**Hand-over after the visit: life-size sauropod for outdoor parks**

The customer builds, rents out and services dinosaur exhibits with its own crews. They want an animatronic sauropod, 18 m long, that stands in one place outdoors. They will take 12 a year at about 75,000 euros each, without foundation or control cabinet.

**Show**
- Neck swings and lifts, head turns, jaw opens, eyes blink, flanks breathe, tail sways.
- The nose travels at least 2 m sideways and 1.3 m up and down, the tail tip 3 m sideways. A full side swing takes about 5 s.
- Ten hours a day, in wind up to 10 m/s. Above that it is parked, and stands unattended in gales of 30 m/s.
- -20 to 60 °C, rain and sun.

**Visitors**
- They walk under neck and tail, so nothing may move lower than 2 m above the ground.
- They stroke the legs. Whatever they touch there should be soft, apart from small details.

**Site**
- Concrete slab of 6 x 3 m, drilled for M20 anchors. The figure's feet and base stay on it.
- 230 V single phase, 1.5 kW at most, behind a 30 mA earth-leakage breaker. The customer's cabinet stands beside the figure, and its cables come up a duct inside the left front foot.

**Transport and service**
- By road, on low loaders: no load wider than 2.55 m or higher than 3.5 m.
- Their crane lifts 1.5 t at the reach they need.
- One fitter must get at any drive without cutting the hide.

**Our side**
We are a show and exhibit builder with welding, sheet metal, machining, woodwork, printing, moulding, sewing, paint and electrical shops. Outside suppliers cast, forge, galvanise, wind springs, make circuit boards and sell drives and bearings.

# The design

**Wind sets the steel, not weight**

A gale of 30 m/s gives 0.56 kPa. On about 32 m² of side, at a coefficient of 1.1, that is 20 kN, and roughly 60 kN m at the ground. The figure weighs an estimated 2.4 t. Even about the edge of a base 2.2 m wide, weight restores only 24 kN x 1.1 m = 26 kN m, so the figure has to be anchored. The same wind puts about 8 kN m on the neck's swing axis and 10 to 12 kN m on the tail's.

**A steel skeleton under a soft hide**

A stiff glass-fibre shell could carry itself. But it is hard to the touch, it has to be cut at every joint, and it would need local steel wherever a drive pushes with tens of kilonewtons. I choose a welded skeleton of S235 tube and plate, with hoops that carry foam. At 12 a year, sawn tube and laser-cut plate need no tooling, which serves the price; castings would need patterns.

The torso is a box truss with 80 x 80 x 3 chords. Its chords end in the tail's pivot, and a tower over the front hips holds the neck's. Four 140 x 5 posts carry it. A quarter of the wind, 5 kN, on a post 2.76 m long and fixed at both ends gives 6.9 kN m, or 100 MPa. The right foreleg strides: its foot stands 1.32 m behind its hip. Some 6 kN of weight at that offset, shared by both ends, adds about 57 MPa in the other direction.

Twelve M20 anchors hold the base: two at each foot and four near the ends of the rails.

**Swinging neck and tail, and holding them in a gale**

Both pivots share one design: two 60 mm trunnions in flanged bearing units, and an arm of 450 mm worked by a screw actuator lying across the torso. A full swing of ±12° needs 2 x 450 x sin 12° = 187 mm of its 200 mm stroke. At 44 mm/s the arm turns at 5.6°/s, so a swing takes 4.3 s plus ramps.

The gale puts 8 / 0.45 = 18 kN on the neck's actuator and up to 27 kN on the tail's. A ball-screw unit rated at 10 kN would be overloaded. A trapezoidal screw locks itself with the power off, and this one holds 40 kN. It wastes about two thirds of its power, but 3 kN x 44 mm/s is only 132 W, or about 396 W at the motor. That leaves a 400 W servo no margin for its gears, so the supplier must confirm it. Geared for 47 mm/s it would push with 2.8 kN, too little for the tail in the show's wind. The neck could do with that, but one unit for both needs only one spare.

**Lifting the neck**

Neck and head weigh an estimated 300 kg, centred about 1.85 m ahead of the lift axis: 5.4 kN m. Here a trapezoidal screw loses. 10 kN at 25 mm/s is 250 W, and at one third efficiency it would need 750 W. A ball screw does it with a 400 W servo, but needs a brake. On a 600 mm arm, ±8° takes 167 mm of the 200 mm stroke.

Two extension springs of 12 mm wire, stretched 99 mm at mid-travel, pull about 1.35 kN each and take 1.6 kN m. With the neck fully up they are nearly slack, so the actuator then bears almost all of some 5 kN m, against the 5.9 it can give.

**A tail that curls**

A rigid tail 6.4 m long would sweep 2.65 m at the tip, short of the 3 m asked. Two more servos in the tail would break the 1.5 kW limit. Instead, two pinned hinges follow the sway through tie rods that cross the middle line. They turn by 0.44 and 0.3 of the sway, and the tip travels 3.8 m. No length is left free in the wind.

The first rod carries about 23 kN in a gale. As a 40 x 40 x 2.5 tube some 1.65 m long it buckles at around 60 kN.

**Head, jaw, eyes and breath**

These four use small 24 V worm gearmotors.
- Head: 34 N m through a 40 mm crank and a 100 mm lever gives 85 N m. A gale's 170 N m comes back as 68, and the reducer holds 150.
- Jaw: 8 N m through 28 and 80 mm gives about 23 N m.
- Eyelids: one motor draws both lids with a horn and two wire links.
- Breathing: one motor with a crank at each end swings a hinged rib panel out on either side, 40 mm at the push rod.

**A hide that bends at five places**

The body's foam is 22 to 45 mm thick over the hoops. Carving it by hand would repeat all the work 12 times a year; two-part moulds spread it over every set, which serves the price. Each half parts on the animal's middle plane. Hoops are bent from square bar of 6 to 10 mm, which gives the glue a flat face.

Foam across a joint would rub and load the drives, so it stops short of each one. Sleeves of coated stretch cloth close the gaps. At the neck, swing and lift together change the length by about 160 mm over 820 mm of free cloth, a fifth, so the cloth goes on a fifth stretched.

**Cables and rain**

Five keyed sockets look down from a plate 0.4 m above the ground inside the left forefoot: three for servos, one for 24 V, one for signals. The cables climb that post to a second row at the hip, where the torso comes off. A box in the torso shares out 24 V behind a fuse per motor. Three cables run on to the head, with slack at the pivots and plugs at the neck's root. Leg and torso each have an earth stud, joined by a 6 mm² wire. The belly has two drains on its middle line.

**Putting it up, and getting back in**

The torso leaves the shop with its drives, neck root, tail root and skin. On site the base is anchored and the legs are bolted on. The torso is lowered by four M16 lifting eyes, and pilot pins under its hips draw the leg flanges into line. Then the outer tail is pinned on and the neck bolted on with eight M16. Their skins, the sleeves and the outer leg skins are glued last.

Each sleeve has a zip to its joint. Zipped flaps open under the junction box, under the breathing motor, at the foot's sockets and beside the head's motors.

**Check against the brief**

- Length 18 m: met, 18.15 m.
- Nose: met sideways, 2.4 m. Up and down the axis gives 1.5 m, but the model's show uses only ±4°, or 0.75 m; it needs ±7° for 1.3 m, which takes 5.8 s plus ramps. Tail tip: met, 3.8 m.
- Swing in 5 s: 4.3 s plus ramps; to be tested.
- Nothing moving below 2 m: met. The lowest is the sleeve at the tail's root, at about 2.2 m.
- Show in 10 m/s: not shown at the tail. A ninth of the gale is 1.11 to 1.33 kN m, against 3 kN x 0.45 m = 1.35 kN m rated in mid-sway, and 1.31 at the ends, where the arm is shorter. Friction and the sleeves' pull come on top, and the upper figure passes 1.31 even without them. The whole load must be worked out, and the actuator uprated unless the sum stays below 1.31. Geared for 47 mm/s it would be 1.25, which is too little. Gusts above 10 m/s still draw on the servo's peak. To be tested.
- 30 m/s parked: posts (115 MPa from both bendings, yield 235), tie rods (23 kN of 60) and actuators (27 kN of 40) hold on paper; the anchors and the welded frame as a whole are still to be worked out, then tested.
- 1.5 kW: not met yet in the show. Three 400 W servos and 168 W at 24 V make 1.37 kW before losses. With a fifth lost in motors and drives, the servos alone would draw 1.5 kW, so the show must never run more than two of them at once: 0.8 / 0.8 + 0.17 = 1.2 kW, for a little less life. Parking goes that way, first the neck and then the tail; whether the sleeves stay clear of the foam then is to be tested. For the show, an order of moves has still to be worked out in which neck and tail take turns and no sleeve is pressed into the foam. The model's show runs all three at once, and gives the tail 4 s for 22°, which takes 3.9 s plus ramps; when it repeats, there are only 3 s for the way back, too few for the neck's swing and lift as well. The new order, with enough time for each move, must be in the model before it is released. To be measured in the show.
- Ten hours a day, -20 to 60 °C, sun and rain: to be tested. First their maker must say whether the lead screws, which turn two thirds of their power into heat, bear that duty.
- Slab: met, about 5.0 x 2.4 m over base and toenails, on M20 anchors.
- Earth-leakage breaker: leg and torso are earthed; whether the leakage of three servo drives stays below 15 mA, from where such a breaker may trip, is to be tested.
- Road: met. The torso is the largest load, about 2.25 m wide and 3.1 m high. It will not go into a container.
- Crane 1.5 t: the torso is estimated at 1.2 t; to be weighed.
- Soft legs: met, apart from hard toenails. The bare steel base under them, 65 mm high, still needs a soft cover against knocks and trips.
- Service: to be tried. The head's drives lie close behind flap and sleeve. Those of neck and tail sit 0.3 to 0.65 m inside the sleeves' openings, the tail's past a gap of 210 mm in the foam. The breathing motor is about 1.2 m from the flap under the junction box. That is beyond an arm's reach, so a second zipped flap opens under this motor, between two hoops and left of the keel bar that ties them. At about 400 x 600 mm it lets a fitter's head and shoulders through. Once a step has brought the shoulders to 2.35 m, the motor's bolts are 0.55 m above them and 0.4 m aside, or 0.7 m away.
- Price: still to be costed against the 75,000 euros. Untooled steelwork, shared pivots and moulded foam serve it, though the torso's 6 m moulds are a heavy first outlay.

design.py (build123d, millimetres) builds the pieces and their assembly, and ends with product, the parts list, where each made piece names the folder of its shop programs. Its other words: bodies: what moves as one, the first standing still; joins: how the copies of a body hold; joints: a tree, each at 0 in the pose drawn; loops: pins that close a linkage; springs: their two ends; cables: drawn only; order: each copy with the way it comes from, and how far; show: about six seconds of the product at work; stands: false if it is held, hung or bolted down; mounted: what a wall, door or bench holds; slings: cloth or cord fast to two bodies; yearly: how many are made in a year; spec: the ratings, loads, sizes and flows of such a product; drives: what moves each axis. Part 1 of 5:

FILE: design.py
"""Animatronic sauropod, 18 m long: a welded steel skeleton with seven driven axes under a skin of soft foam.

x runs from head to tail, z up; the animal's left side is -y. The origin lies on the foundation under the belly.
"""
import math
from collections import defaultdict, namedtuple
from functools import cache
from itertools import accumulate, pairwise

from build123d import *


Bar = namedtuple("Bar", "section length start end", defaults=(0, 0))  # a sawn length along x, and the bevels of its ends
Bent = namedtuple("Bent", "section steps")  # a bar bent in one plane: (feed, angle, radius) in turn, to the left positive
Truss = namedtuple("Truss", "start end chord web depth width bays masts")  # a box lattice between two upright plates
Cage = namedtuple("Cage", "stations stringer rib mast")  # hoops at these x of the back's line, tied by a ridge and a keel that stand on masts
Linkage = namedtuple("Linkage", "crank throw lever side")  # a crank's place from the pivot, and the two arms that its rod joins
Hinge = namedtuple("Hinge", "x z rod_z anchor lever")  # a tail hinge; its tie rod lies so far above it, from an anchor (x, y) two lengths ahead to a lever at this y


def box(side, wall):
    return {"type": "box", "w": side, "h": side, "wall": wall, "r": 2 * wall}


def square(side):
    return {"type": "rect", "w": side, "h": side}


# ---- Axes, as (x, z), and their ranges
SWING_X, SWING_RANGE = -2480, 12
LIFT, LIFT_RANGE = (-2780, 3960), 8
TURN_X, TURN_RANGE = -7180, 20
JAW, JAW_OPEN, JAW_RANGE = (-7540, 6310), 8, 25
EYE, LID_RANGE = (-7850, 6590), 60
SWAY_X, SWAY_RANGE = 3620, 12
HINGES, HINGE_RANGE = (Hinge(5400, 3020, -130, (SWAY_X + 160, 80), -260), Hinge(7100, 3020, 195, (5400, -110), 160)), 8  # the rods turn them by 0.44 and 0.3 of the sway

# ---- Skin: soft foam with a closed, coloured surface, and cloth coated to match wherever it has to stretch
# A row: the back's line (x, z), the belly's line (x, z), half width, height of the widest line as a share of the depth, foam. Widths
BODY = [
    (-7330, 6800, -7330, 6140, 210, 0.50, 28),
    (-7030, 6650, -7210, 6000, 220, 0.50, 22),
    (-6820, 6460, -7090, 5860, 230, 0.50, 22),
    (-6610, 6190, -6960, 5715, 240, 0.50, 22),
    (-6400, 5940, -6760, 5450, 255, 0.50, 22),
    (-6130, 5700, -6490, 5150, 275, 0.50, 22),
    (-5860, 5480, -6180, 4815, 300, 0.49, 22),
    (-5525, 5280, -5810, 4510, 330, 0.48, 22),
    (-5120, 5100, -5370, 4225, 365, 0.48, 24),
    (-4655, 4930, -4870, 3960, 405, 0.48, 25),
    (-4190, 4830, -4335, 3710, 445, 0.48, 27),
    (-3655, 4750, -3735, 3510, 495, 0.48, 30),
    (-2980, 4690, -2980, 3255, 570, 0.49, 45),
    (-2500, 4645, -2500, 3030, 660, 0.49, 38),
    (-2000, 4630, -2000, 2600, 780, 0.47, 36),
    (-1320, 4635, -1320, 2030, 930, 0.46, 32),
    (-660, 4680, -660, 1765, 1045, 0.45, 32),
    (0, 4670, 0, 1630, 1085, 0.45, 32),
    (660, 4575, 660, 1585, 1060, 0.45, 32),
    (1320, 4470, 1320, 1600, 980, 0.47, 32),
    (1990, 4335, 1990, 1750, 865, 0.49, 32),
    (2650, 4175, 2650, 2010, 730, 0.50, 34),
    (3310, 4020, 3310, 2260, 615, 0.50, 38),
    (3870, 3905, 3870, 2405, 540, 0.50, 45),
    (4800, 3755, 4800, 2520, 455, 0.50, 30),
    (5600, 3675, 5600, 2555, 405, 0.50, 35),
    (6500, 3560, 6500, 2555, 355, 0.50, 27),
    (7270, 3450, 7270, 2580, 312, 0.50, 30),
    (7680, 3420, 7700, 2620, 290, 0.50, 27),
    (8300, 3500, 8410, 2775, 255, 0.50, 27),
    (8900, 3620, 9080, 3025, 215, 0.50, 27),
    (9340, 3805, 9590, 3355, 175, 0.50, 27),
    (9650, 4055, 9885, 3755, 135, 0.50, 30),
    (9790, 4320, 10000, 4200, 92, 0.50, 30),
    (9850, 4435, 9992, 4385, 62, 0.50, 30),
    (9905, 4478, 9955, 4464, 22, 0.50, 15),
]
# The foam is left out where the skeleton bends, so that no length rubs on the next. Each runs between two x of the back's line
LENGTHS = {"neck": (-7100, -2900), "torso": (-2500, 3530), "tail root": (3740, 5320), "tail middle": (5500, 7020), "tail tip": (7200, BODY[-1][0])}
# A sleeve of rainproof stretch cloth closes each gap, and keeps the hide in one piece. It is glued to both lengths along a band at each edge, and is put on
# a fifth stretched, which is as much as its joint takes away or adds. By the length that it leads to: the length that it starts on, and the x of its two edges
SLEEVES = {"head": ("neck", -6950, -7390), "neck": ("torso", -2380, -3300), "tail root": ("torso", 3260, 4010), "tail middle": ("tail root", 5220, 5600), "tail tip": ("tail middle", 6920, 7300)}
CLOTH_T, LIGHT_CLOTH_T, GLUED_BAND, ZIP_W, ZIP_T, ZIP_SLIT = 1, 0.5, 50, 30, 2, 5  # the light cloth is for the head, whose drive is small
HEAD = [
    BODY[0],
    (-7430, 6825, -7425, 6222, 212, 0.50, 28),
    (-7540, 6835, -7490, 6195, 218, 0.48, 28),
    (-7690, 6805, -7570, 6135, 226, 0.45, 28),
    (-7850, 6770, -7650, 6070, 220, 0.42, 34),
    (-7960, 6665, -7720, 6005, 204, 0.40, 40),
    (-8020, 6540, -7780, 5955, 188, 0.40, 40),
    (-8040, 6395, -7835, 5915, 176, 0.46, 40),
    (-8110, 6295, -7890, 5878, 166, 0.50, 40),
    (-8142, 6225, -7938, 5862, 144, 0.50, 40),
    (-8152, 6165, -7988, 5880, 104, 0.50, 40),
    (-8138, 6110, -8040, 5945, 48, 0.50, 20),
]
MOUTH_SLOPE, MOUTH_GAP = 26.5, 16  # the line between the lips falls by this angle; room for the teeth when shut
UPPER_LIP, LOWER_LIP = [(570, 0), (605, 10), (632, 36), (660, 110)], [(550, 0), (580, -8), (602, -26), (618, -55), (650, -150)]  # along the jaw, and up
JAW_BARREL_R, JAW_BARREL_PLAY, JAW_ROOM_HALF = 125, 5, 74
EYE_Y, EYE_R, EYE_HOLE_R, LID_PLAY, LID_T, LID_OPEN, LID_SPAN = 128, 28, 34, 1, 2.5, 35, 125
# A lid turns on two pins at the corners of its eye, and a wire link draws it down. Sizes along x run from the eye's middle
EYE_FLAT, LID_END_PLAY, LID_HUB_D, LID_HUB_END, LID_PIN, LID_ARM, LID_ARM_X, LID_ARM_T, LID_ARM_W = 26, 0.3, 12, 32, (3, 12), 16, 35, 3, 8
EYE_BRACKET, EYE_BRACKET_Y, EYE_FOOT, EYE_SCREW_YS, EYE_POCKET = (12, 8), -46, (4, 40, 16), (-60, -74), ((24, -24), (46, 10), 146)
EYE_PLATE, EYE_PLATE_X, HORN_Y, HORN_HUB, LINK_WIRE, LINK_HOLE, LINK_BEND, LINK_TAB = (188, 72, 4), 50, -10, (14, 12), 1.6, 1.9, 2, 5
LOWER_LID_T = 2  # the fixed lower lid is part of the eye; the upper one shuts on its edge
# A leg's row: z, front x, rear x, y of its middle, half width
LEG_Y, SOLE_Z, LEG_FOAM = 750, 65, 28
SHOULDER = [(3200, -2290, -1000, 620, 500), (3600, -2290, -900, 490, 510), (3950, -2200, -880, 340, 470), (4150, -2050, -1000, 220, 390), (4300, -1850, -1250, 120, 220)]
THIGH = [(3050, 620, 2740, 640, 600), (3500, 700, 2660, 520, 570), (3850, 800, 2450, 380, 480), (4080, 980, 2150, 240, 390), (4220, 1250, 1750, 120, 220)]
LEGS = {
    "left fore": [(SOLE_Z, -2320, -1410, LEG_Y, 385), (180, -2330, -1395, LEG_Y, 395), (480, -2280, -1440, LEG_Y, 345), (800, -2260, -1470, LEG_Y, 322), (1100, -2245, -1455, LEG_Y, 335),
                  (1370, -2150, -1400, LEG_Y, 322), (1560, -2050, -1350, LEG_Y, 312), (1970, -2130, -1295, LEG_Y, 355), (2400, -2210, -1195, LEG_Y, 405), (2800, -2255, -1110, 720, 450), *SHOULDER],
    "right fore": [(SOLE_Z, -950, -50, LEG_Y, 385), (180, -960, -35, LEG_Y, 395), (480, -860, -55, LEG_Y, 340), (950, -775, 5, LEG_Y, 325), (1250, -790, 70, LEG_Y, 340), (1520, -850, 105, LEG_Y, 370),
                   (1850, -1040, 50, LEG_Y, 425), (2150, -1470, -90, LEG_Y, 470), (2480, -1980, -330, LEG_Y, 490), (2830, -2220, -640, 720, 490), *SHOULDER],
    "left hind": [(SOLE_Z, 1090, 1965, LEG_Y, 395), (180, 1080, 1970, LEG_Y, 405), (420, 1180, 1930, LEG_Y, 350), (680, 1160, 1900, LEG_Y, 340), (1060, 915, 1850, LEG_Y, 365), (1500, 660, 1910, LEG_Y, 420),
                  (1780, 530, 1960, LEG_Y, 445), (2050, 470, 2060, LEG_Y, 460), (2550, 520, 2480, 730, 530), *THIGH],
    "right hind": [(SOLE_Z, 1260, 2150, LEG_Y, 395), (180, 1250, 2165, LEG_Y, 405), (420, 1320, 2170, LEG_Y, 350), (680, 1330, 2250, LEG_Y, 345), (1230, 1200, 2450, LEG_Y, 385), (1500, 1070, 2540, LEG_Y, 420),
                   (1780, 900, 2595, LEG_Y, 445), (2050, 740, 2610, LEG_Y, 465), (2550, 600, 2680, 730, 530), *THIGH],
}
LEG_WINDOWS = ((490, 2300), (570, 1700))  # the flank is open for each hip from this y out and this z up
BLEND, BLEND_SUNK = 320, 28  # shoulders and thighs flare into the flank over this height, toward a face that lies so far under it
# Ridges along the whole body: share of the way round from the back, width as such a share, height as a share of the half width up to RIDGE_HALF
RIDGES, RIDGE_HALF = ((0.04, 0.035, 0.07), (0.27, 0.045, 0.08), (0.66, 0.06, 0.075)), 420
# Folds and muscles, seen from the side: a line of (x, z), its half width, and how far it stands out (a groove is negative)
BODY_FOLDS = [
    ([(3100, 3720), (2870, 3420), (2680, 3130)], 58, 42),  # the folds behind the thigh
    ([(3240, 3600), (2990, 3280), (2740, 2950)], 58, 50),
    ([(3430, 3560), (3160, 3210), (2900, 2890)], 58, 50),
    ([(3620, 3510), (3370, 3190), (3150, 2930)], 58, 45),
    ([(3750, 3380), (3570, 3160), (3420, 2990)], 55, 30),
    ([(-200, 4120), (-480, 3850), (-680, 3400), (-760, 2850)], 130, 32),  # behind the shoulder
    ([(-230, 3500), (-270, 3000), (-230, 2550)], 140, 22),  # ribs
    ([(220, 3650), (160, 3100), (200, 2600)], 150, 24),
]
HEAD_FOLDS = [
    ([(-7900, 6655), (-7830, 6672), (-7770, 6630)], 36, 30),  # brow
    ([(-7945, 6540), (-7920, 6400)], 48, -20),  # hollow before the eye
    ([(-7670, 6590), (-7630, 6540)], 55, -12),  # temple
    ([(-7830, 6450), (-7700, 6470)], 50, 14),  # cheek
    ([(-8050, 6285), (-8035, 6305)], 26, -24),  # nostril
    ([(-7700, 6230), (-8080, 6040)], 48, -16),  # the lips roll in
]
LEG_FOLDS = {
    "fore": [([(-1950, 3750), (-1960, 2700)], 200, 35), ([(-1380, 3700), (-1440, 2800)], 200, 45), ([(-2100, 1130), (-1500, 1130)], 130, 18), ([(-2300, 690), (-1400, 690)], 90, 14)],
    "hind": [([(1600, 3800), (1950, 3560)], 150, 40), ([(1150, 3700), (1050, 2800)], 240, 50), ([(1800, 3200), (1700, 2650)], 260, 40), ([(750, 2250), (1300, 2330), (1900, 2600)], 120, 25),
             ([(1400, 1820), (1560, 1400)], 230, 70), ([(850, 1800), (1080, 1300), (1420, 850)], 130, 25), ([(1200, 720), (1900, 720)], 100, 18)],
}
# Zipped service flaps on the left side, each as two corners (x, z) and the y from which it is cut: under the junction box, under the breathing motor, at the base's sockets, and beside the head's motors
FLAPS = {"belly": ((-1210, 1600), (-830, 2180), 90), "motor": ((-265, 1500), (125, 2000), 90), "ankle": ((-1770, 250), (-1540, 500), LEG_Y), "head": ((-7760, 6470), (-7430, 6660), 90)}
DRAIN_XS, DRAIN_HALF = (430, 900), 10
LEG_WEB_ZS, LEG_WEB_T = (1900, 2300, 2700, 3120, 3500), 30
FOLDED = (2600, 3850)  # the finer scales lie between these x
SCALE_COUNTS = ((-6700, 30), (-3450, 24), (FOLDED[0], 40), (4150, 60), (math.inf, 24))  # up to an x: how many lie round half a section
# Knobs of bone on each side of the back, as (x, z), by the length of skin that bears them
SCUTES = {
    "neck": [(-4725, 4680), (-4285, 4565)],
    "torso": [(-2280, 4290), (-1970, 4305), (-1610, 4320), (-1335, 4305), (-1105, 4300), (-780, 4305), (-405, 4290), (-30, 4260), (245, 4195), (975, 4130), (2230, 4060), (2690, 3760),
              (-885, 3980), (-550, 4030), (-225, 4030), (125, 4030), (460, 3935), (730, 3880)],
    "tail root": [(4165, 3470), (4585, 3420), (4995, 3355), (5370, 3315)],
    "tail middle": [(5795, 3260), (6315, 3235), (6855, 3160)],
    "tail tip": [(7340, 3120), (7605, 3130), (8000, 3160), (8660, 3375)],
}
LEG_SCUTES = {"fore": [(-1720, 3865), (-1305, 4000)], "hind": [(2180, 3890), (2570, 3500)]}  # the lower row runs on over shoulder and thigh
SCUTE_D, SCUTE_TIP_D, SCUTE_TIP_R, SCUTE_H, SCUTE_SUNK = 84, 28, 20, 30, 1
NAIL_WALL, NAIL_DRAFT, TONGUE_EDGE = 6, 2000, 5  # the nail's ends would meet so far out
TOES, TOE_Z, TOE_SUNK = (3, 8), 165, 14  # twenty-fourths of the way round each half of a foot
TOENAIL = [(-90, 68, 98), (-60, 76, 104), (-20, 76, 88), (25, 66, 62), (65, 46, 34), (88, 18, 10)]  # height, half width, how far it stands out
TONGUE = [(170, 30, 4), (200, 48, 8), (330, 54, 9), (440, 48, 8), (490, 34, 6), (505, 14, 3)]  # along the jaw, half width, height
TEETH_AT, TEETH_SIDES, TEETH_R, TOOTH_D, TOOTH_H, GUM_W, GUM_T = 455, 105, (96, 76), 13, 15, 16, 3

# All steel stays under 0.6 of its yield in the show, and the frame bears 1.5 times a side wind of 30 m/s: 20 kN, 60 kN m at the ground, 8 kN m on the neck, 10 on the tail
# ---- Base and legs
BASE_L, BASE_W = 5000, 2200
CHANNEL = {"type": "channel", "w": 160, "h": SOLE_Z, "wall": 6}
BASE_TIE_XS, END_ANCHOR_X, ANCHOR_PLATE, ANCHOR_HOLE = (-850, 700), 2200, (110, 110, 12), 22  # for M20 anchors in the foundation
FOOT_ANCHOR_Y, ANCHOR_SLEEVE, FOOT_SEAT_L, FOOT_EAR_W, FOOT_DRAIN_D = 190, box(60, 3), 450, 110, 170  # each foot has an anchor at either side; its post drains past the rail
FORE_X, HIND_X, STRIDE_X = -1750, 1600, -430
FEET = {"left fore": (FORE_X, -1), "right fore": (STRIDE_X, 1), "left hind": (HIND_X, -1), "right hind": (HIND_X, 1)}  # the post's x, and its side
LEG_TUBE = {"type": "tube", "d": 140, "wall": 5}
LEG_FLANGE, LEG_FLANGE_T, LEG_SEAT_T, LEG_BOLT_PITCH, LEG_VENT_D, SEAT_WINDOW_D = 290, 15, 25, 115, 110, 150
PLATE_CORNER, SLIP = 20, 0.4  # of laser-cut plates: their corners, and the play of what is stuck through them
STRIDE_KNEES = (2700, 1600)  # the right foreleg slants back between these heights
LEG_HOOP, LEG_SPOKE, LEG_SPOKE_STEP, LEG_HOOP_Z, LEG_HOOP_PITCH, LEG_HOOPS = square(8), box(20, 1.5), 25, 200, 330, {"left fore": 7, "right fore": 5, "left hind": 5, "right hind": 5}  # up to the belly
PILOT_D, PILOT_TIGHT, PILOT_PLAY, PILOT_NOSE, LEG_PILOTS = 18, 0.06, 1, (6, 30), [(-LEG_BOLT_PITCH / 2, LEG_BOLT_PITCH), (LEG_BOLT_PITCH / 2, -LEG_BOLT_PITCH)]  # a nose draws in a flange that is 6 off
# ---- Torso truss
CHORD, WEB, HIP_BEAM, OUTRIGGER, HIP_BEAM_HALF = box(80, 3), box(40, 3), box(120, 4), box(30, 2), 850
CHORD_Y, DECK_Z, UPPER_Z, TOWER_Z = 300, 2900, 3535, 4345  # top of the lower chords, middle of the upper ones, top of the tower
BAY, BAYS, NODE_GAP = (HIND_X - FORE_X) / 3, 4, 130
RAKER = (4280, -860)  # it leaves the tower at this z, and lands at this x
TOWER_BRACE, TAIL_BRACE_X, HIP_BRACE_Y, HOOP_STRUT, STRUT_STEP, STRUT_SLIDE, BELLY_STRUT_FALL = (130, 600), 290, 660, box(25, 2), 50, 36, 35
# ---- The two large pivots, neck swing and tail sway, which share their pieces; x toward the torso, z from the deck plate's underside
SWING_Z = 3300
PLATE_T, BEARING_PLATE_T, RUNNING_GAP, END_PLAY, SLOT_W = 15, 20, 15, 2, 80
PIVOT_NOSE, PIVOT_ARM, PIVOT_MAST_X, TOP_PLATE_L = 110, 80, 190, 230
LIFTING_EYE_AT = (-60, 125)  # two in each top plate: the torso, 1.2 t, hangs from a spreader on upright slings, which pass the gaps in its foam
FOOT_PLATE_T, YOKE_FRONT, YOKE_BACK, YOKE_HALF, TONGUE_HALF = 20, 130, 90, 190, 70
TRUNNION_COLLAR_D, TRUNNION_JOURNAL_L, TRUNNION_SPIGOT_D, TRUNNION_SPIGOT_L, JOURNAL_PLAY = 72, 68, 50, 12, 0.02
# A screw actuator lies across each deck plate, square to an arm that is turned by SIDE_ARM_TURN. Its screw locks itself, powered or not: a gale puts 18 kN on the neck's
# and 27 kN on the tail's, and each holds 40. The sizes that follow run along that arm and square to it
SIDE_ARM, SIDE_ARM_TURN, SIDE_L = 450, -22, 580
DECK_EDGE, DECK_EAR, ACTUATOR_LUG, LUG_PACKER, DECK_WINDOWS = 395, (140, 60), (180, 55), (120, 90), (((190, 260), 170), ((250, -75), 150))
YOKE_POST, TAIL_POST, TAIL_CAP, TAIL_ROOT_PLATE, TAIL_ROOT_WINDOW = box(80, 3), box(120, 6), 136, (270, 485, 25), (190, 260)
# ---- Neck lift
LIFT_ARM, LOW_PIN_Z, LEVER_Y, LEVER_T, LEVER_END_R = 600, 3400, 21, 10, 38
CROSS_PIN_D, CROSS_PIN_L, CROSS_PIN_PLAY, CIRCLIP_PLAY, BALANCE_Y, HOOK_GROOVE = 25, 270, 0.04, 0.6, 85, (22, 13)
CHEEK_WINDOW, ROOT_CHEEK, LEVER_HALF, ROOT_SOCKET_Y, ROOT_PILOTS = [(-45, 70), (-45, 545), (-325, 545)], (170, 70), 150, -65, [(-185, 0), (185, 0)]
CHEEK_NOSE, ROOT_FLANGE_X, ROOT_FLANGE, ROOT_FLANGE_T, LIFT_BUFFER_Z, NECK_WINDOW = (100, 125), -2930, (420, 400), 20, 100, (190, 220)
ROOT_BOLTS = [(sy * y, sz * z) for y, z in ((185, 155), (55, 170)) for sy in (-1, 1) for sz in (-1, 1)]
BALANCE_WIRE = 12  # a spring's lengths run from the middle of one hook's wire to the other's
BALANCE_SPRING = {"wire": BALANCE_WIRE, "outer": 90, "active_coils": 32, "free_length": 495, "fitted_length": LIFT[1] - LOW_PIN_Z + HOOK_GROOVE[0] + BALANCE_WIRE}
# ---- Neck and tail lattices
MID_JOINT, MID_FLANGES, MID_BOLTS, MID_WINDOWS = (-5250, 4640), ((290, 380, 12), (260, 290, 8)), (220, 160), ((150, 260), (100, 190))
HEAD_JOINT, HEAD_FLANGE, HEAD_BOLTS, HEAD_WINDOW = (-6790, 5900), (220, 290, 10), (184, 110), (104, 220)
HINGE_REACH, HINGE_FORKS, BULKHEAD_T, THICK_BULKHEAD_T, TAIL_ROOT_ZS = 130, 130, 15, 20, (3210, 3120)  # a hinge's two forks lie so far above and below its middle
LARGE_BULKHEAD, LARGE_BULKHEAD_WINDOW = [(70, -165), (140, -115), (160, 195), (135, 315)], (140, 140)  # one side of its outline, as (y, z) from the hinge
SMALL_BULKHEAD, SMALL_BULKHEAD_WINDOW = (270, 320), (140, 140)
TIP_BULKHEAD = [(-55, -155), (55, -155), (210, 170), (210, 215), (105, 215), (-55, 155)]
TRUSSES = {
    "Lower neck": Truss(MID_JOINT, (ROOT_FLANGE_X - ROOT_FLANGE_T - PLATE_T, LIFT[1]), box(50, 2), box(25, 2), 300, 220, 6, (1, 5)),
    "Upper neck": Truss(HEAD_JOINT, (MID_JOINT[0] - MID_FLANGES[0][2] - MID_FLANGES[1][2], MID_JOINT[1]), box(30, 2), box(20, 1.5), 180, 140, 7, (0, 6)),
    "Tail root": Truss((SWAY_X + TAIL_POST["w"] / 2 + TAIL_ROOT_PLATE[2], TAIL_ROOT_ZS[0]), (HINGES[0].x - HINGE_REACH - THICK_BULKHEAD_T, TAIL_ROOT_ZS[1]), box(50, 3), box(25, 2), 360, 200, 4, (2, 4)),
    "Tail middle": Truss((HINGES[0].x + HINGE_REACH + BULKHEAD_T, HINGES[0].z), (HINGES[1].x - HINGE_REACH - BULKHEAD_T, HINGES[1].z), box(40, 2), box(20, 1.5), 2 * HINGE_FORKS, 200, 5, (1, 5)),
}
LATTICE_END, LATTICE_GAP, MAST_GAP = 30, 12, 0.15
TIP_SPINE, TIP_SPINE_R, TIP_MAST_XS = box(80, 3), 600, (7660, 9210)
TIP_LINE = [(HINGES[1].x + HINGE_REACH + THICK_BULKHEAD_T, HINGES[1].z), (8000, HINGES[1].z), (8950, 3300), (9480, 3600), (9740, 3870)]
FORK_HALF, FORK_T, FORK_HOLE, KNUCKLE_R, KNUCKLE_T, FORK_PLAY = 55, 10, 20.25, 36, 20, 2
# Two tie rods cross the tail's middle line, so that each length curls on the way the last one turned, and none is free. A gale puts 23 kN on the first and 11 on the second
TIE_ROD, ROD_FORK, ROD_CAP, ROD_ANCHOR = box(40, 2.5), (70, 25), (56, 56, 10), [(-60, 100), (95, 95), (-60, 240)]  # the fork's reach and half width; the anchor's root, from the sway's axis
# Hoops are of square bar, which gives the foam a face to be glued to
STRINGER, LIGHT_STRINGER, STRINGER_R, STRINGER_OVER, STRINGER_LEAST_BEND = box(25, 2), box(20, 1.5), 200, 30, 1.5
STOCK_LENGTH, SPLICE_X = 6000, -70  # a longer stringer is butt-welded from two at this x
RIB_HOOK_R, RIB_FLAT = 1.5, 1  # in bar widths: each end of a half hoop runs straight, and turns in to lie against a stringer's side
CAGES = {
    "Torso": Cage((-2450, -2000, -1550, -1260, -780, -305, 165, 640, 980, 1370, 1850, 2300, 2800, 3150, 3490), {**box(25, 2), "w": 40}, square(10), box(40, 2)),
    "Lower neck": Cage((-4980, -4720, -4490, -4260, -4020, -3700, -3330, -2940), STRINGER, square(8), box(30, 2)),
    "Upper neck": Cage((-7060, -6760, -6560, -6360, -6150, -5930, -5700, -5450, -5200), box(20, 2), square(6), STRINGER),
    "Tail root": Cage((3780, 4090, 4390, 4690, 4990, 5290), STRINGER, square(8), STRINGER),
    "Tail middle": Cage((5530, 5790, 6090, 6390, 6690, 6990), LIGHT_STRINGER, square(8), LIGHT_STRINGER),
    "Tail tip": Cage((7230, 7530, 7860, 8200, 8550, 8880, 9180, 9440, 9640), LIGHT_STRINGER, square(6), STRINGER),
}
# ---- Head turn and skull
SHELF_Z, SHELF_T, SHELF_HALF, HEAD_TOP_HALF, SHELF_NOSE, SHELF_BACK, HEAD_SPAN, HEAD_SLOT_W = 6288, 15, 82, 70, 40, 280, 202, 38
HEAD_MAST, HEAD_MAST_X, BRACKET_Y, BRACKET_T, BRACKET_NOSE, BRACKET_WINDOW = box(30, 2), 80, 74, 4, (55, 50), ((-6925, 6110), 130)
HEAD_POST_D, HEAD_JOURNAL_L, HEAD_END_PLAY, SMALL_LEVER_T = 32, 36, 1.5, 10
TURN_LINKAGE, JAW_LINKAGE = Linkage((220, -12), 40, 100, 1), Linkage((-50, -210), 28, 80, -1)  # a gale puts 170 N m on the head, and 68 on its reducer
SKULL_T, SKULL_HOOP, SKULL_HOOP_ROWS, SKULL_BEAM, SKULL_BEAM_END = 4, square(8), (0.35, 2), box(30, 2), (-7660, 6430)
SKULL_BACK, SKULL_NAPE = [(-7420, 6400), (-7260, 6335), (-7165, 6335), (-7165, 6478), (-7275, 6478), (-7335, 6510)], [(-7400, 6545), (-7490, 6580)]
SKULL_FRONT = [(-7570, 6585), *((EYE[0] + EYE_PLATE_X + EYE_PLATE[2], z) for z in (6615, 6530))]
SKULL_WINDOW, SKULL_FINGER_HALF, SKULL_EYE_R = [(-7665, 6555), (-7760, 6555), (-7780, 6370), (-7665, 6410)], 15, 28
JAW_LUG_R, JAW_LUG_FOOT, SMALL_EAR_R = 20, (70, 12), 14
BOW_BAR, BOW_HALF, BOW_LEG, SNOUT_BOW_AT, JAW_BOW_AT, SNOUT_BARS = square(10), 53, 360, (130, 65), (70, -60), (190, 290)
JAW_BOSS_D, JAW_BOSS_L, JAW_PIN_PLAY, JAW_PIN_END_PLAY, JAW_PIN_HEAD = 30, 69, 0.04, 1, (20, 4)
DISC_D, DISC_T, SMALL_HUB_D, LARGE_HUB_D, HUB_L, DISC_TOP = 100, 10, 28, 44, 18, 32
BREATH_THROW = 20
SMALL_THROWS, LARGE_THROWS = {BREATH_THROW: 90, JAW_LINKAGE.throw: 210}, {TURN_LINKAGE.throw: 0}  # a crank disc's tapped holes, and their angles from its keyway
# ---- Breathing
PANEL_X, PANEL_RIB_XS, PANEL_HINGE_Y, PANEL_RANGE = FORE_X + 1.5 * BAY, (-405, 0, 405), 890, 4
PANEL_CENTRE, PANEL_R, PANEL_ARC, PANEL_RAILS, PUSH_R = (-475, 3020), 1365, (-13, 22), (20, -2, -11), 1310
PANEL_RIB, PANEL_RAIL, PANEL_LUG_T, PANEL_PLAY = square(10), box(20, 1.5), 15, 1
FLANK_HALF, FLANK_WEB_T, FLANK_GAP, FLANK_LAP = 430, 50, 30, 130  # each panel carries its part of the flank in a window of the torso's foam; stretch cloth lies over both, and laps so far
BRIDGE_PLATE, PANEL_LUG_R, PUSH_LUG_W, OUTRIGGER_OVER, PART_RIB_ENDS = (84, 6), 20, 20, 25, (2660, 3575)  # the hoops beside a panel leave off between these z
# ---- Electrics
JUNCTION_X, JUNCTION_SHELF, JUNCTION_WINDOW = -1150, (270, 6), (170, 500)
BOX, BOX_WALL, BOX_FEET, BOX_LID_SCREWS, BOX_POST_H = (200, 150, 70), 4, (228, 110), (182, 132), 8
BOARD, BOARD_HOLES = (160, 100, 1.6), (150, 90)
OUTLET_XS, GLAND_Z, SOCKET_Y = (-57, -19, 19, 57), 30, 38
# Each site joint has a row of sealed sockets: inside the left forefoot for the site's cables, which rise from a duct, inside that hip, and in the neck's root flange
SOCKET_PLATE, SOCKET_ROW_Y, SOCKET_PITCH, SOCKET_SADDLE, EARTH_X = (260, 70, 8), 28, 42, 12, 116
FOOT_SOCKETS_Z, LEG_CABLE_TURN, HIP_SOCKETS = 420, 45, (-1505, 2850)

# ---- Bought parts, to their catalogues
# Threads: across flats, head height, nut or thin nut, clearance hole, pitch
METRIC = {3: (5.5, 2, 1.8, 3.4, 0.5), 4: (7, 2.8, 2.2, 4.5, 0.7), 5: (8, 3.5, 2.7, 5.5, 0.8), 6: (10, 4, 3.2, 6.6, 1), 8: (13, 5.3, 4, 9, 1.25), 10: (16, 6.4, 5, 11, 1.5), 12: (18, 7.5, 6, 13.5, 1.75),
          14: (21, 8.8, 7, 15.5, 2), 16: (24, 10, 8, 17.5, 2), 20: (30, 12.5, 10, 22, 2.5)}
Unit = namedtuple("Unit", "bore side bolts hole flange hub_d hub short length rim grub grub_l grub_end")
UCF212 = Unit(60, 175, 143, 19, 20, 136, 48, 3.6, 65.1, 75.6, 10, 8, 10)
UCFL205 = Unit(25, 130, 99, 16, 14, 64, 27, 1.7, 34.1, 33.7, 6, 5, 5)
RodEnd = namedtuple("RodEnd", "d ball ball_w eye eye_w length thread spacer_d spacer_h rod_d rod_from")
SMALL_END = RodEnd(8, 15.88, 12, 24, 9, 42, 25, 12, 4, 14, 26)  # ISO 12240-4
Output = namedtuple("Output", "d top key_w key_l keyway spigot circle screw tapped grub grub_l grub_z body worm_y")
LARGE_OUTPUT = Output(25, 30, 8, 20, 15.8, 70, 85, 8, 12, 5, 8, 19, ((-60, 60), (-60, 84), (-92, 0)), 50)  # size 050 worm reducer, spigot 70 h8, key DIN 6885
SMALL_OUTPUT = Output(14, 30, 5, 20, 9.3, 55, 65, 6, 12, 5, 8, 19, ((-40, 40), (-40, 57), (-63, 0)), 30)  # size 030 worm reducer, spigot 55 h8, key DIN 6885
SHAFT_PLAY, SHOULDER_H = 0.02, 4
SERVO_SIDE, SERVO_R, PLUG = 60, 6, (16, 18)
WATTS, SERVO_L, ACTUATOR_STROKE = {"head turn": 60, "jaw": 30, "breathing": 60}, 130, 200
SMALL_FEET, CAN_D, CAN_LENGTHS = (54, 44), 52, {30: 85, 60: 105}
ACTUATOR_EYE, ACTUATOR_ROD, ACTUATOR_TUBE, ACTUATOR_GEARS, ACTUATOR_MOTOR_X = (50, 40), (35, 340), (62, 405), ((-125, 35), (-35, 35), (45, 115)), -90
SIDE_CLEVIS, SIDE_ROD, SIDE_TUBE, SIDE_GEARS, SIDE_MOTOR_Z = (50, 55, 70), (44, 400), (70, 405), ((55, 125), (-37, 37), (-37, 120)), 85  # the clevis: width, depth of its slot, length
LID_MOTOR_BOX, LID_MOTOR_END, LID_MOTOR_HOLES, LID_SHAFT_D, LID_SHAFT_FLAT, LID_SHAFT_OUT = (58, 40, 33), 18, (48, 30), 8, 7, 15
LID_MOTOR_CAN, LID_MOTOR_BOSS = (31.5, 52), (13, 1)
Bush = namedtuple("Bush", "bore outside length flange_d flange_t")
BRONZE_BUSH, TAIL_BUSH = Bush(12, 18, 12, 24, 3), Bush(20, 23, 11.5, 30, 1.5)  # sold 0.03 to 0.07 over size, for a reamed H7 bore; drawn as they sit in it
LIFT_BUSH = Bush(25, 28, 11.5, 35, 1.5)
SOCKET, SOCKET_NUT, SOCKET_FOOT, SOCKET_TAIL, CABLE_PLUG = (23, 22), (25, 5), (20, 8), (17, 35), ((28, 22), (24, 70), 14)  # circular connector M23; the plug: nut, body, and the depth of its thread
SOCKET_FOOT_PITCH, PLUG_PITCH = 1.5, 1
EYE_BOLT = (16, 27, 35, 12, 63, 35, 62)  # DIN 580: thread, its length, collar, its height, the ring's outside and inside, height
Pin = namedtuple("Pin", "d length head_d head_h hole end washer_d washer_t split")  # split: its split pin's wire, length, eye, eye's height and longer leg
TAIL_PIN, PANEL_PIN = Pin(20, 60, 30, 5, 5, 8, 30, 4, (4.5, 32, 9, 10, 4)), Pin(12, 60, 20, 4, 3.2, 5.5, 20, 3, (2.8, 20, 5.6, 6.4, 3.2))  # ISO 2341 B, ISO 8738, ISO 1234
CIRCLIP_T, CIRCLIP_GROOVE_D, CIRCLIP_GROOVE_W, CIRCLIP_B, CIRCLIP_GAP, CIRCLIP_LUG = 1.2, 23.9, 1.3, 3, 4.2, (4, 4.4, 2)  # DIN 471, 25
EARTH_WASHER, EARTH_LUG, CABLE_TIE = (6.4, 11, 0.7), (6.4, 12, 1.5, 22, 5.5, 10), (9, 1.8)  # the lug: hole, palm, its thickness, reach, barrel and its length
Buffer = namedtuple("Buffer", "d h stud stud_l")
BUFFER, FLANGE_WASHER = Buffer(30, 30, 8, 20), (17, 30, 3)
BOLTS = {"Leg bolt": (20, 35), "Flange bolt": (16, 40), "Neck bolt": (16, 35), "Head bearing bolt": (14, 30), "Mid flange bolt": (12, 20), "Head flange bolt": (10, 20),
         "Small crank bolt": (8, 25), "Shelf bolt": (8, 25), "Gearmotor bolt": (6, 12), "Earth stud": (6, 10), "Box bolt": (5, 10)}  # ISO 4017, grade 8.8
SCREWS = {"Lid motor screw": (4, 8), "Eye screw": (4, 8), "Box lid screw": (4, 16), "Board screw": (3, 8)}  # ISO 7045
DRY_SCREWS = ("Earth stud", "Box bolt", "Box lid screw", "Board screw", "Eye screw")  # all others get thread lock, which would crack plastics or insulate the earth
PAN_HEADS, GLAND = {3: (5.6, 2.4), 4: (8, 3.1)}, (16, 8, 19, 25, 10)  # gland: thread, its length, flats, height, bore

# ---- Sizes that follow from those
ON_BASE, UNDER_BASE = (Align.CENTER, Align.CENTER, Align.MIN), (Align.CENTER, Align.CENTER, Align.MAX)
X, Y, Z = Vector(1, 0, 0), Vector(0, 1, 0), Vector(0, 0, 1)
LOWER_Z, TRUSS_HALF = DECK_Z - CHORD["h"] / 2, CHORD_Y + CHORD["w"] / 2
NODES = [FORE_X + k * BAY for k in range(BAYS + 1)]
POST_FROM, POST_TO = SOLE_Z + LEG_SEAT_T + LEG_FLANGE_T, DECK_Z - LEG_SEAT_T - LEG_FLANGE_T
FOOT_PLATE_Z = BEARING_PLATE_T + RUNNING_GAP
LEVER_Z = FOOT_PLATE_Z + FOOT_PLATE_T  # the upper face of a large pivot's lever
TRUNNION_COLLAR_L = FOOT_PLATE_Z + UCF212.short
SWING_SPAN, SWAY_SPAN = TOWER_Z - CHORD["h"] - BEARING_PLATE_T - SWING_Z, UPPER_Z - CHORD["h"] / 2 - BEARING_PLATE_T - DECK_Z  # from a deck plate's underside to its top plate's
YOKE_TOP, TAIL_POST_TOP = (span - RUNNING_GAP - END_PLAY - PLATE_T for span in (SWING_SPAN, SWAY_SPAN))
ROOT_CHEEK_Y = YOKE_HALF - FOOT_PLATE_Z - END_PLAY / 2
PIN_X = LIFT[0] + LIFT_ARM
SKULL_Y = HEAD_POST_D / 2  # the skull plate lies against the side of the head's post
HEAD_POST_L = HEAD_SPAN + SHELF_T + 2 * UCFL205.short - HEAD_END_PLAY
JAW_LEVER_Y = SKULL_Y + DISC_TOP
JAW_PIN_L = 2 * JAW_LEVER_Y + PANEL_PIN.washer_t + PANEL_PIN.hole / 2 + PANEL_PIN.end + JAW_PIN_END_PLAY
PANEL_HINGE_Z = UPPER_Z + CHORD["h"] / 2 + OUTRIGGER["h"] / 2
PANEL_HALF = BAY / 2 - OUTRIGGER["w"] / 2 - PANEL_PLAY - BRONZE_BUSH.flange_t - PANEL_LUG_T
PANEL_RAIL_R = PANEL_R - (PANEL_RIB["w"] + PANEL_RAIL["w"]) / 2 - 0.02
LEG_BOLTS = [(i * LEG_BOLT_PITCH, j * LEG_BOLT_PITCH) for i in (-1, 0, 1) for j in (-1, 0, 1) if i or j]
CHEEK_AXIS, TONGUE_L = (LIFT[0] - SWING_X, LIFT[1] - SWING_Z), PIN_X - SWING_X + LEVER_END_R + 10
FORK_GAP = KNUCKLE_T + 2 * TAIL_BUSH.flange_t + FORK_PLAY
FORK_HIGH, SIDE_Z = FORK_GAP + 2 * FORK_T, FOOT_PLATE_Z + FOOT_PLATE_T / 2
FORK_LEVELS = (-FORK_HIGH / 2, FORK_GAP / 2)  # the undersides of a fork's plates, from its middle
SIDE_TURN = Rot(0, 0, SIDE_ARM_TURN)
SOCKET_XS = [k * SOCKET_PITCH for k in range(-2, 3)]
BOX_FLOOR = BOX_WALL + BOX_POST_H  # the board's underside
BOX_GLANDS = [*((x, -1) for x in OUTLET_XS), *((x, 1) for x in OUTLET_XS[:2])]  # x, and the wall: four outlets, two inlets


def both(span):
    return [-span, span]


def corners(across, along):
    return [(i * across / 2, j * along / 2) for i in (-1, 1) for j in (-1, 1)]


def locked(screw):
    return screw if screw in DRY_SCREWS else f"{screw}, thread lock"


def flange_holes(output):
    return corners(*[output.circle / math.sqrt(2)] * 2)


def unit_holes(unit):
    return corners(unit.bolts, unit.bolts) if unit is UCF212 else [(0, side * unit.bolts / 2) for side in (-1, 1)]


def lid_motor_holes():
    return [(LID_MOTOR_END - LID_MOTOR_BOX[0] / 2 + x, y) for x, y in corners(*LID_MOTOR_HOLES)]


def arms(link):
    """The lever's tip, the crank's pin and the angle of both arms, where they stand square to their rod."""
    angle = math.atan2(link.crank[1], link.crank[0]) + link.side * math.acos((link.lever - link.throw) / math.hypot(*link.crank))
    way = Vector(math.cos(angle), math.sin(angle))
    return way * link.lever, Vector(link.crank) + way * link.throw, math.degrees(angle)


def lid_arms(s):
    """With the eyes open: the angles about x, from y, of the horn's arm and the lid's on the right (1) or the left (-1). Halfway shut, both stand square to their link."""
    lean = math.degrees(math.asin(2 * LID_ARM / (EYE_Y - HORN_Y))) * (s > 0)  # the right link crosses over, so that the lids turn opposite ways
    return 90 * s - lean - LID_RANGE / 2, -90 - lean + s * LID_RANGE / 2


def on_arm(angle, radius=LID_ARM):
    return radius * math.cos(math.radians(angle)), radius * math.sin(math.radians(angle))


def on_panel(angle, radius):
    """The (y, z) of the right breathing panel at an angle of its arc."""
    return PANEL_CENTRE[0] + radius * math.cos(math.radians(angle)), PANEL_CENTRE[1] + radius * math.sin(math.radians(angle))


# ---- The cables' routes, as (body, place) or (body, place, way)
SERVO_CABLE_D, SUPPLY_CABLE_D, CABLE_D, EARTH_WIRE_D, LANE, NECK_LANE = 11, 9, 8, 5, 16, 8.5
LEG_TIE_ZS, CHORD_TIE_XS, NECK_TIES, MOTOR_TIE_Z = (700, 1350, 2020), (-900, 1040, 2160), {"Lower neck": (0.73, 0.26), "Upper neck": (0.69, 0.19)}, 190  # in the neck: shares of a chord's length
ON_POST, ON_CHORD, ON_SERVO = ((size + SERVO_CABLE_D) / 2 + 0.5 for size in (LEG_TUBE["d"], CHORD["h"], SERVO_SIDE))
UNDER_HIP = [("frame", (-1690, -685, 2420), Z), ("frame", (-1655, -520, 2620), Y)]
TO_SWING = [("frame", (-1610, -200, 3150), Z), ("frame", (-1750, -140, 3420)), ("frame", (-1930, -80, 3460))]
TO_LIFT = [("frame", (-1600, -150, 3250)), ("frame", (-1650, -160, 3560), Z), ("frame", (-1800, -170, 3720)), ("frame", (-1950, -190, 3620)), ("yoke", (-2150, -175, 3490)), ("yoke", (-2262, -105, 3490))]
OVER_MOTOR = [("actuator", (-2270, -84, 3750), Z), ("actuator", (-2270, -28, 3806), Y), ("actuator", (-2270, 28, 3750), -Z)]
TO_TAIL = ([("frame", (-1370, -300, 2975)), ("frame", (-1290, -375, 2925)), ("frame", (-1100, -356, 2860), X)],  # before and after the chord's ties
           [("frame", (2380, -356, 2855), X), ("frame", (2560, -345, 2785)), ("frame", (2750, -150, 2780)), ("frame", (2870, 20, 2910)), ("frame", (3040, 100, 3040), X)])
TO_BOX = [("frame", (-1470, -120, 2990), Y), ("frame", (-1400, 80, 2980))]
TO_BREATHING = [("frame", (-1010, -170, 2940), X), ("frame", (-600, 130, 2940)), ("frame", (-160, 225, 2935), X)]
THROUGH_YOKE = [("frame", (-1440, -170, 3200)), ("frame", (-1560, -200, 3800)), ("frame", (-1800, -170, 4080)), ("frame", (-2000, -180, 4040)), ("yoke", (-2250, -75, 4150), -X), ("yoke", (-2560, ROOT_SOCKET_Y, 3880), -X)]
THROUGH_FLANGES = [("neck", (MID_JOINT[0] - 10, 0, MID_JOINT[1]), Z - X * 2)], [("neck", (HEAD_JOINT[0] - 10, 0, HEAD_JOINT[1]), Z - X * 1.5)]
TO_HEAD_MOTOR = [("neck", (-7050, 38, 6100)), ("neck", (-7185, 38, 6195), Z)]
INTO_HEAD = [("neck", (-7050, -25, 6080)), ("neck", (-7215, -60, 6190)), ("head", (-7290, -75, 6340))]
TO_JAW_MOTOR = [("head", (-7320, -35, 6490))]
TO_LID_MOTOR = [("head", (-7420, -90, 6470)), ("head", (-7600, -80, 6480)), ("head", (-7690, -65, 6440)), ("head", (-7755, -25, 6440))]


# ======== Skin ========
def between(rows, t):
    """The row at the fractional place t, on a smooth curve through all rows that never overshoots them."""
    k = min(int(t), len(rows) - 2)
    near = [rows[min(max(k + i, 0), len(rows) - 1)] for i in (-1, 0, 1, 2)]
    steps = [math.dist(a[:4], b[:4]) for a, b in pairwise(near)]
    t, out = t - k, []
    for values in zip(*near):
        rates = [(b - a) / h if h else None for (a, b), h in zip(pairwise(values), steps)]
        p, q = (rates[1] if r is None else 2 * r * rates[1] / (r + rates[1]) if r * rates[1] > 0 else 0 for r in (rates[0], rates[2]))
        out.append((1 + 2 * t) * (1 - t) ** 2 * values[1] + t * t * (3 - 2 * t) * values[2] + t * (1 - t) * steps[1] * ((1 - t) * p - t * q))
    return out


@cache
def row_at(x):
    """The section of the body whose top lies at x."""
    low, high = 0, len(BODY) - 1
    for _ in range(40):
        low, high = ((low + high) / 2, high) if between(BODY, (low + high) / 2)[0] < x else (low, (low + high) / 2)
    return between(BODY, low)


def spaced(rows, step):
    """Rows about step(row) apart, from the first to the last; rows: (table, first, last)."""
    table, first, last = rows
    out = []
    for k in range(first, last):
        count = max(1, round(math.dist(table[k][:4], table[k + 1][:4]) / math.sqrt(2) / step(between(table, k + 0.5))))
        out += [between(table, k + i / count) for i in range(count)]
    return [*out, table[last]]


def oval_radii(high, half):
    """The two arcs of 45 degrees that make a quarter of an oval: the radius at the crown, and the one at the side."""
    spread = (high - half) / (2 * math.sqrt(2) - 2)
    return (high + half) / 2 - spread, (high + half) / 2 + spread


def oval(above, below, half, count):
    """Half an oval as count + 1 points (out, up), from its crown round to its keel."""
    fine, out, up = [(0, above)], 0, above
    drawn = [min(max(half, 0.5 * high), 1.6 * high) for high in (above, below)]  # a slimmer or flatter oval is this one, stretched
    radii = (*oval_radii(above, drawn[0]), *oval_radii(below, drawn[1])[::-1])
    for k in range(120):
        a, b, r = math.radians(1.5 * k), math.radians(1.5 * k + 1.5), radii[k // 30]
        out, up = out + r * (math.sin(b) - math.sin(a)) * half / drawn[k // 60], up + r * (math.cos(b) - math.cos(a))
        fine.append((out, up))
    run = [0, *accumulate(math.dist(a, b) ** 0.7 for a, b in pairwise(fine))]
    points, k = [fine[0]], 0
    for i in range(1, count):
        while run[k + 1] < run[-1] * i / count:
            k += 1
        f = (run[-1] * i / count - run[k]) / (run[k + 1] - run[k])
        points.append(tuple(u + f * (v - u) for u, v in zip(fine[k], fine[k + 1])))
    return [*points, (0, -below)]


def relief(folds, x, z):
    """How far the folds lift the skin at a place on the side."""
    lift = 0
    for line, width, height in folds:
        away = math.inf
        for (ax, az), (bx, bz) in pairwise(line):
            f = min(max(((x - ax) * (bx - ax) + (z - az) * (bz - az)) / ((bx - ax) ** 2 + (bz - az) ** 2), 0), 1)
            away = min(away, math.hypot(x - ax - f * (bx - ax), z - az - f * (bz - az)))
        lift += height * math.exp(-((away / width) ** 2))
    return lift


def depths(row):
    """How far a section reaches above and below its widest line."""
    depth = math.dist(row[:2], row[2:4])
    return depth * (1 - row[5]), depth * row[5]


def on_row(row, up):
    """The (x, z) that lies so far above a section's widest line."""
    share = row[5] + up / sum(depths(row))
    return row[2] + (row[0] - row[2]) * share, row[3] + (row[1] - row[3]) * share


def ring(row, count, inset=0, share=1, folds=(), ridges=()):
    """The right half of a section, from the back round to the belly; inset and share make it smaller."""
    above, below, half = ((size - inset) * share for size in (*depths(row), row[4]))
    points = []
    for k, (out, up) in enumerate(oval(above, below, half, count)):
        x, z = on_row(row, up)
        lift = relief(folds, x, z) + min(half, RIDGE_HALF) * sum(height * math.exp(-(((k / count - place) / width) ** 2)) for place, width, height in ridges)
        points.append((x, out + lift * min(1, 2 * out / half), z))
    return points


def scales_of(rings):
    """The triangles that lie between these half rings."""
    scales = []
    for a, b in pairwise(rings):
        i = j = 0
        while i < len(a) - 1 or j < len(b) - 1:
            if len(a) == len(b) and i == j:
                along_a = math.dist(a[i + 1], b[j]) < math.dist(a[i], b[j + 1])  # the shorter diagonal follows a fold
            else:
                along_a = (i + 1) / (len(a) - 1) < (j + 1) / (len(b) - 1)
            along_a = j == len(b) - 1 or along_a and i < len(a) - 1
            scales.append((a[i], a[i + 1] if along_a else b[j + 1], b[j]))
            i, j = i + along_a, j + (not along_a)
    return scales


def scaled_body(rings, moved=None):
    """The solid through these half rings, shut flat behind and at its ends; moved gives each point another place."""
    if len({r[0][1] for r in rings}) == 1:
        back = [[r[0] for r in rings] + [r[-1] for r in rings[::-1]]]
    else:
        back = [(a[0], b[0], b[-1], a[-1]) for a, b in pairwise(rings)]
    return Solid(Shell([Face(Wire.make_polygon([moved[p] if moved else p for p in outline])) for outline in (*scales_of(rings), *back, rings[0], rings[-1][::-1])]))


def hollow(rings, past=-2):
    """The room inside a half shell, carried a little past its parting."""
    return scaled_body([[(r[0][0], r[0][1] + past, r[0][2]), *r[1:-1], (r[-1][0], r[-1][1] + past, r[-1][2])] for r in rings])


@cache
def body_rings():
    """The sections of neck, torso and tail, with their ridges and folds; one lies at each end of a length of foam."""
    cuts = [x for ends in LENGTHS.values() for x in ends][:-1]
    rows = [row for row in spaced((BODY, 0, len(BODY) - 1), lambda row: 36 if FOLDED[0] < row[0] < FOLDED[1] else min(110, row[4] / 4 + 15)) if min(abs(row[0] - x) for x in cuts) > 18]
    rows = sorted(rows + [row_at(x) for x in cuts], key=lambda row: row[0])
    return [ring(row, next(count for x, count in SCALE_COUNTS if row[0] < x), folds=BODY_FOLDS, ridges=RIDGES) for row in rows]


def rings_between(low, high):
    return [r for r in body_rings() if low - 1 < r[0][0] < high + 1]


def length_bodies(part, *cages):
    """The outside of a length of foam, and the room in it, which lies on the hoops and is open toward each joint."""
    low, high = LENGTHS[part]
    xs = [low - 5, *(x for cage in cages for x in CAGES[cage].stations), *([high + 5] if high < BODY[-1][0] else [])]
    return scaled_body(rings_between(low, high)), hollow([ring(row, 20, row[6]) for row in map(row_at, sorted(xs))])


def body_skin(part, *cages):
    outside, room = length_bodies(part, *cages)
    with BuildPart() as skin:
        add(outside, clean=False)
        add(room, mode=Mode.SUBTRACT, clean=False)
    return skin.part


def mirrored(right):
    return right.mirror(Plane.XZ)


def across(y):
    """A plane to sketch (x, z) on, at y; it extrudes toward -y."""
    return Plane.XZ.offset(-y)


def window(low, high, y, way=1, inset=0):
    """An opening in the right side between two corners (x, z), from y outward (1) or inward (-1), with draft."""
    outline = ((low[0], low[1], -1, -1), (high[0], low[1], 1, -1), (high[0], high[1], 1, 1), (low[0], high[1], -1, 1))
    return scaled_body([[(x + i * (out / 30 - inset), y + way * out, z + j * (out / 30 - inset)) for x, z, i, j in outline] for out in (0, 900)])


def flank_corners(over):
    """The corners (x, z) of a breathing panel's foam, carried so much further all round."""
    return [(PANEL_X + s * (FLANK_HALF + over), on_panel(angle, PANEL_R)[1] + s * over) for s, angle in zip((-1, 1), PANEL_ARC)]

@cache
def make_right_torso_skin():
    outside, room = length_bodies("torso", "Torso")
    half, top = LEG_FLANGE / 2 + 20, DECK_Z + HIP_BEAM["h"] + 20
    windows = [window((x - half, z), (x + half, top), y) for x, (y, z) in zip((FORE_X, HIND_X), LEG_WINDOWS)]
    drains = [slab([(x + dx, row_at(x)[3] + dz) for dx, dz in ((-DRAIN_HALF, -20), (DRAIN_HALF, -20), (DRAIN_HALF, 90), (-DRAIN_HALF, 90))], DRAIN_HALF) for x in DRAIN_XS]
    cuts = [room, *windows, window(*flank_corners(FLANK_GAP), LEG_Y), *drains]
    with BuildPart() as skin:
        add(outside, clean=False)
        add(cuts, mode=Mode.SUBTRACT, clean=False)
    return skin.part


@cache
def make_right_flank():
    """The foam that a breathing panel carries: flush with the flank, on a web for each of the panel's ribs."""
    outside, room = length_bodies("torso", "Torso")
    (low, high), half = flank_corners(0), FLANK_WEB_T / 2
    for x in PANEL_RIB_XS:
        room -= window((PANEL_X + x - half, low[1] - half), (PANEL_X + x + half, high[1] + half), LEG_Y, inset=-1)
    shape = window(low, high, LEG_Y)
    with BuildPart() as foam:
        add(outside, clean=False)
        add(shape, mode=Mode.INTERSECT, clean=False)
        add(room, mode=Mode.SUBTRACT, clean=False)
        with Locations((PANEL_X, *PANEL_CENTRE)):
            Cylinder(PANEL_R + PANEL_RIB["w"] / 2, 4 * FLANK_HALF, rotation=(0, 90, 0), mode=Mode.SUBTRACT)
    return foam.part


def make_left_flank():
    return mirrored(make_right_flank())


@cache
def flapped(name):
    """A left skin with its service opening, the flap that fills this, and the zip between the two, whose tapes are glued to their edges."""
    whole, way = {"motor": (make_right_torso_skin, 1), "belly": (lambda: mirrored(flapped("motor")[0]), 1), "ankle": (lambda: leg_skin("left fore", -1), -1), "head": (make_right_head_skin, 1)}[name]
    whole, opening, inside = whole(), window(*FLAPS[name], way), window(*FLAPS[name], way, ZIP_SLIT)
    parts = []
    for cuts in ([(opening, Mode.SUBTRACT)], [(inside, Mode.INTERSECT)], [(opening, Mode.INTERSECT), (inside, Mode.SUBTRACT)]):
        with BuildPart() as part:
            add(whole, clean=False)
            for cut, mode in cuts:
                add(cut, mode=mode, clean=False)
        parts.append(mirrored(part.part))
    return parts


def make_belly_flap():
    return flapped("belly")[1]


def make_belly_flap_zip():
    return flapped("belly")[2]


def make_motor_flap():
    return flapped("motor")[1]


def make_motor_flap_zip():
    return flapped("motor")[2]


def make_ankle_flap():
    return flapped("ankle")[1]


def make_ankle_flap_zip():
    return flapped("ankle")[2]


def make_head_flap():
    return flapped("head")[1]


def make_head_flap_zip():
    return flapped("head")[2]


@cache
def make_right_neck_skin():
    return body_skin("neck", "Upper neck", "Lower neck")


@cache
def make_right_tail_root_skin():
    return body_skin("tail root", "Tail root")


@cache
def make_right_tail_middle_skin():
    return body_skin("tail middle", "Tail middle")


@cache
def make_right_tail_tip_skin():
    return body_skin("tail tip", "Tail tip")


def in_mouth(jaw, along, up):
    """The (x, z) so far along and above the line of the upper (1) or lower (-1) jaw."""
    fall = math.radians(MOUTH_SLOPE - jaw * JAW_OPEN / 2)
    return JAW[0] - along * math.cos(fall) - up * math.sin(fall), JAW[1] - along * math.sin(fall) + up * math.cos(fall)


def jaw_outline(jaw, radius, lip):
    """All on the chin's side of a lip's line, with the barrel round the hinge."""
    edge = jaw * MOUTH_GAP / 2
    first = math.asin(edge / radius)
    barrel = [(radius * math.cos(a), radius * math.sin(a)) for a in (first + (1.42 * math.pi - first) * k / 24 for k in range(25))]
    return [in_mouth(jaw, *p) for p in (*barrel[::-1], *((along, edge + up) for along, up in lip), (760, edge + lip[-1][1]), (760, -320), (barrel[-1][0], -320))]


def slab(outline, half):
    """What lies within an (x, z) outline from the parting out to y = half."""
    return extrude(across(half) * Polygon(*outline, align=None), half + 5, dir=(0, -1, 0))


def bow_groove(jaw, at):
    half, end = BOW_BAR["h"] / 2, at[0] + BOW_LEG + BOW_HALF + BOW_BAR["w"] / 2
    return slab([in_mouth(jaw, along, at[1] + up) for along, up in ((at[0], -half), (end, -half), (end, half), (at[0], half))], BOW_HALF + BOW_BAR["w"] / 2)


@cache
def head_rings():
    rows = spaced((HEAD, 0, len(HEAD) - 1), lambda row: 28)
    return [ring(row, 30, folds=HEAD_FOLDS, ridges=[(place, width, height * 0.8**k) for place, width, height in RIDGES]) for k, row in enumerate(rows)]


@cache
def head_bodies():
    return scaled_body(head_rings()), hollow([ring(row, 16, row[6]) for row in (row_at(HEAD[0][0] + 5), *HEAD[1:7])])


@cache
def make_right_head_skin():
    outside, room = head_bodies()
    palate = SNOUT_BOW_AT[1] - 28
    room = room - slab([in_mouth(1, *p) for p in ((0, palate), (700, palate), (700, -400), (0, -400))], 400)
    skull_room = slab([in_mouth(1, *p) for p in ((20, palate + 2), (325, palate + 2), (325, 260), (20, 260))], JAW_ROOM_HALF)
    rim = [(EYE[0] + EYE_HOLE_R * math.sin(a), EYE[1] - EYE_HOLE_R * math.cos(a)) for a in (math.radians(15 * k) for k in range(24))]
    (front, low), (rear, high), deep = EYE_POCKET  # for the lid's arm and link
    pocket = slab([(EYE[0] + x, EYE[1] + z) for x, z in ((front, low), (rear, low), (rear, high), (front, high))], deep)
    cuts = (room, skull_room, bow_groove(1, SNOUT_BOW_AT), slab(jaw_outline(1, JAW_BARREL_R + JAW_BARREL_PLAY, UPPER_LIP), 300), slab(rim, 300), pocket)
    with BuildPart() as skin:
        add(outside, clean=False)
        for cut in cuts:
            add(cut, mode=Mode.SUBTRACT, clean=False)
    return skin.part


@cache
def make_right_jaw_skin():
    outside, shape = head_bodies()[0], slab(jaw_outline(-1, JAW_BARREL_R, LOWER_LIP), 300)
    cuts = slab([in_mouth(-1, *p) for p in ((-150, -88), (158, -88), (158, 150), (-150, 150))], JAW_ROOM_HALF), bow_groove(-1, JAW_BOW_AT)
    with BuildPart() as skin:
        add(outside, clean=False)
        add(shape, mode=Mode.INTERSECT, clean=False)
        for cut in cuts:
            add(cut, mode=Mode.SUBTRACT, clean=False)
    return skin.part


@cache
def flank_line(x):
    return ring(row_at(x), 40, ridges=RIDGES)


def flare(x, y, z):
    """How far a point of a leg is lifted, so that the leg runs smoothly into the flank."""
    for a, b in pairwise(flank_line(round(x, -1))):
        if b[2] <= z < a[2]:
            under = b[1] + (a[1] - b[1]) * (z - b[2]) / (a[2] - b[2]) - BLEND_SUNK - y
            return max(under, 0) + max(BLEND - abs(under), 0) ** 2 / (4 * BLEND)
    return 0


def leg_ring(row, way, count, inset=0, folds=()):
    """Half a level section of a right leg, from front to rear: way 1 the outer half, -1 the inner one. With folds it is the face that shows."""
    z, front, rear, middle, half = row
    reach, half = (rear - front) / 2 - inset, (half if way > 0 else min(half, middle - 150)) - inset
    points = [((front + rear) / 2 - along, out) for out, along in oval(reach, reach, half, count)]
    lifts = [(lift := relief(folds, x, z)) + flare(x, middle + out + lift, z) if folds else 0 for x, out in points]
    return [(x, middle + way * (out + lift * min(1, 2 * out / half)), z) for (x, out), lift in zip(points, lifts)]


@cache
def flank(end):
    """The solid right half of the torso's "fore" or "hind" end, which the legs' skins lie on."""
    return scaled_body(rings_between(LENGTHS["torso"][0], 250) if end == "fore" else rings_between(300, 2900))


def leg_hoop_rows(leg):
    """A leg's sections at its hoops."""
    def row(z):
        low, high = 0, len(LEGS[leg]) - 1
        for _ in range(40):
            low, high = ((low + high) / 2, high) if between(LEGS[leg], (low + high) / 2)[0] < z else (low, (low + high) / 2)
        return [z, *between(LEGS[leg], low)[1:]]

    return [row(LEG_HOOP_Z + k * LEG_HOOP_PITCH) for k in range(LEG_HOOPS[leg])]


def leg_rings(leg, way):
    rows, end = LEGS[leg], leg.split()[1]
    last = len(rows) - 1 if way > 0 else len(rows) - len(THIGH) + 1
    return [leg_ring(row, way, 30 if way > 0 else 16, folds=LEG_FOLDS[end] if way > 0 else ()) for row in spaced((rows, 0, last), lambda row: 62 if way > 0 else 100)]
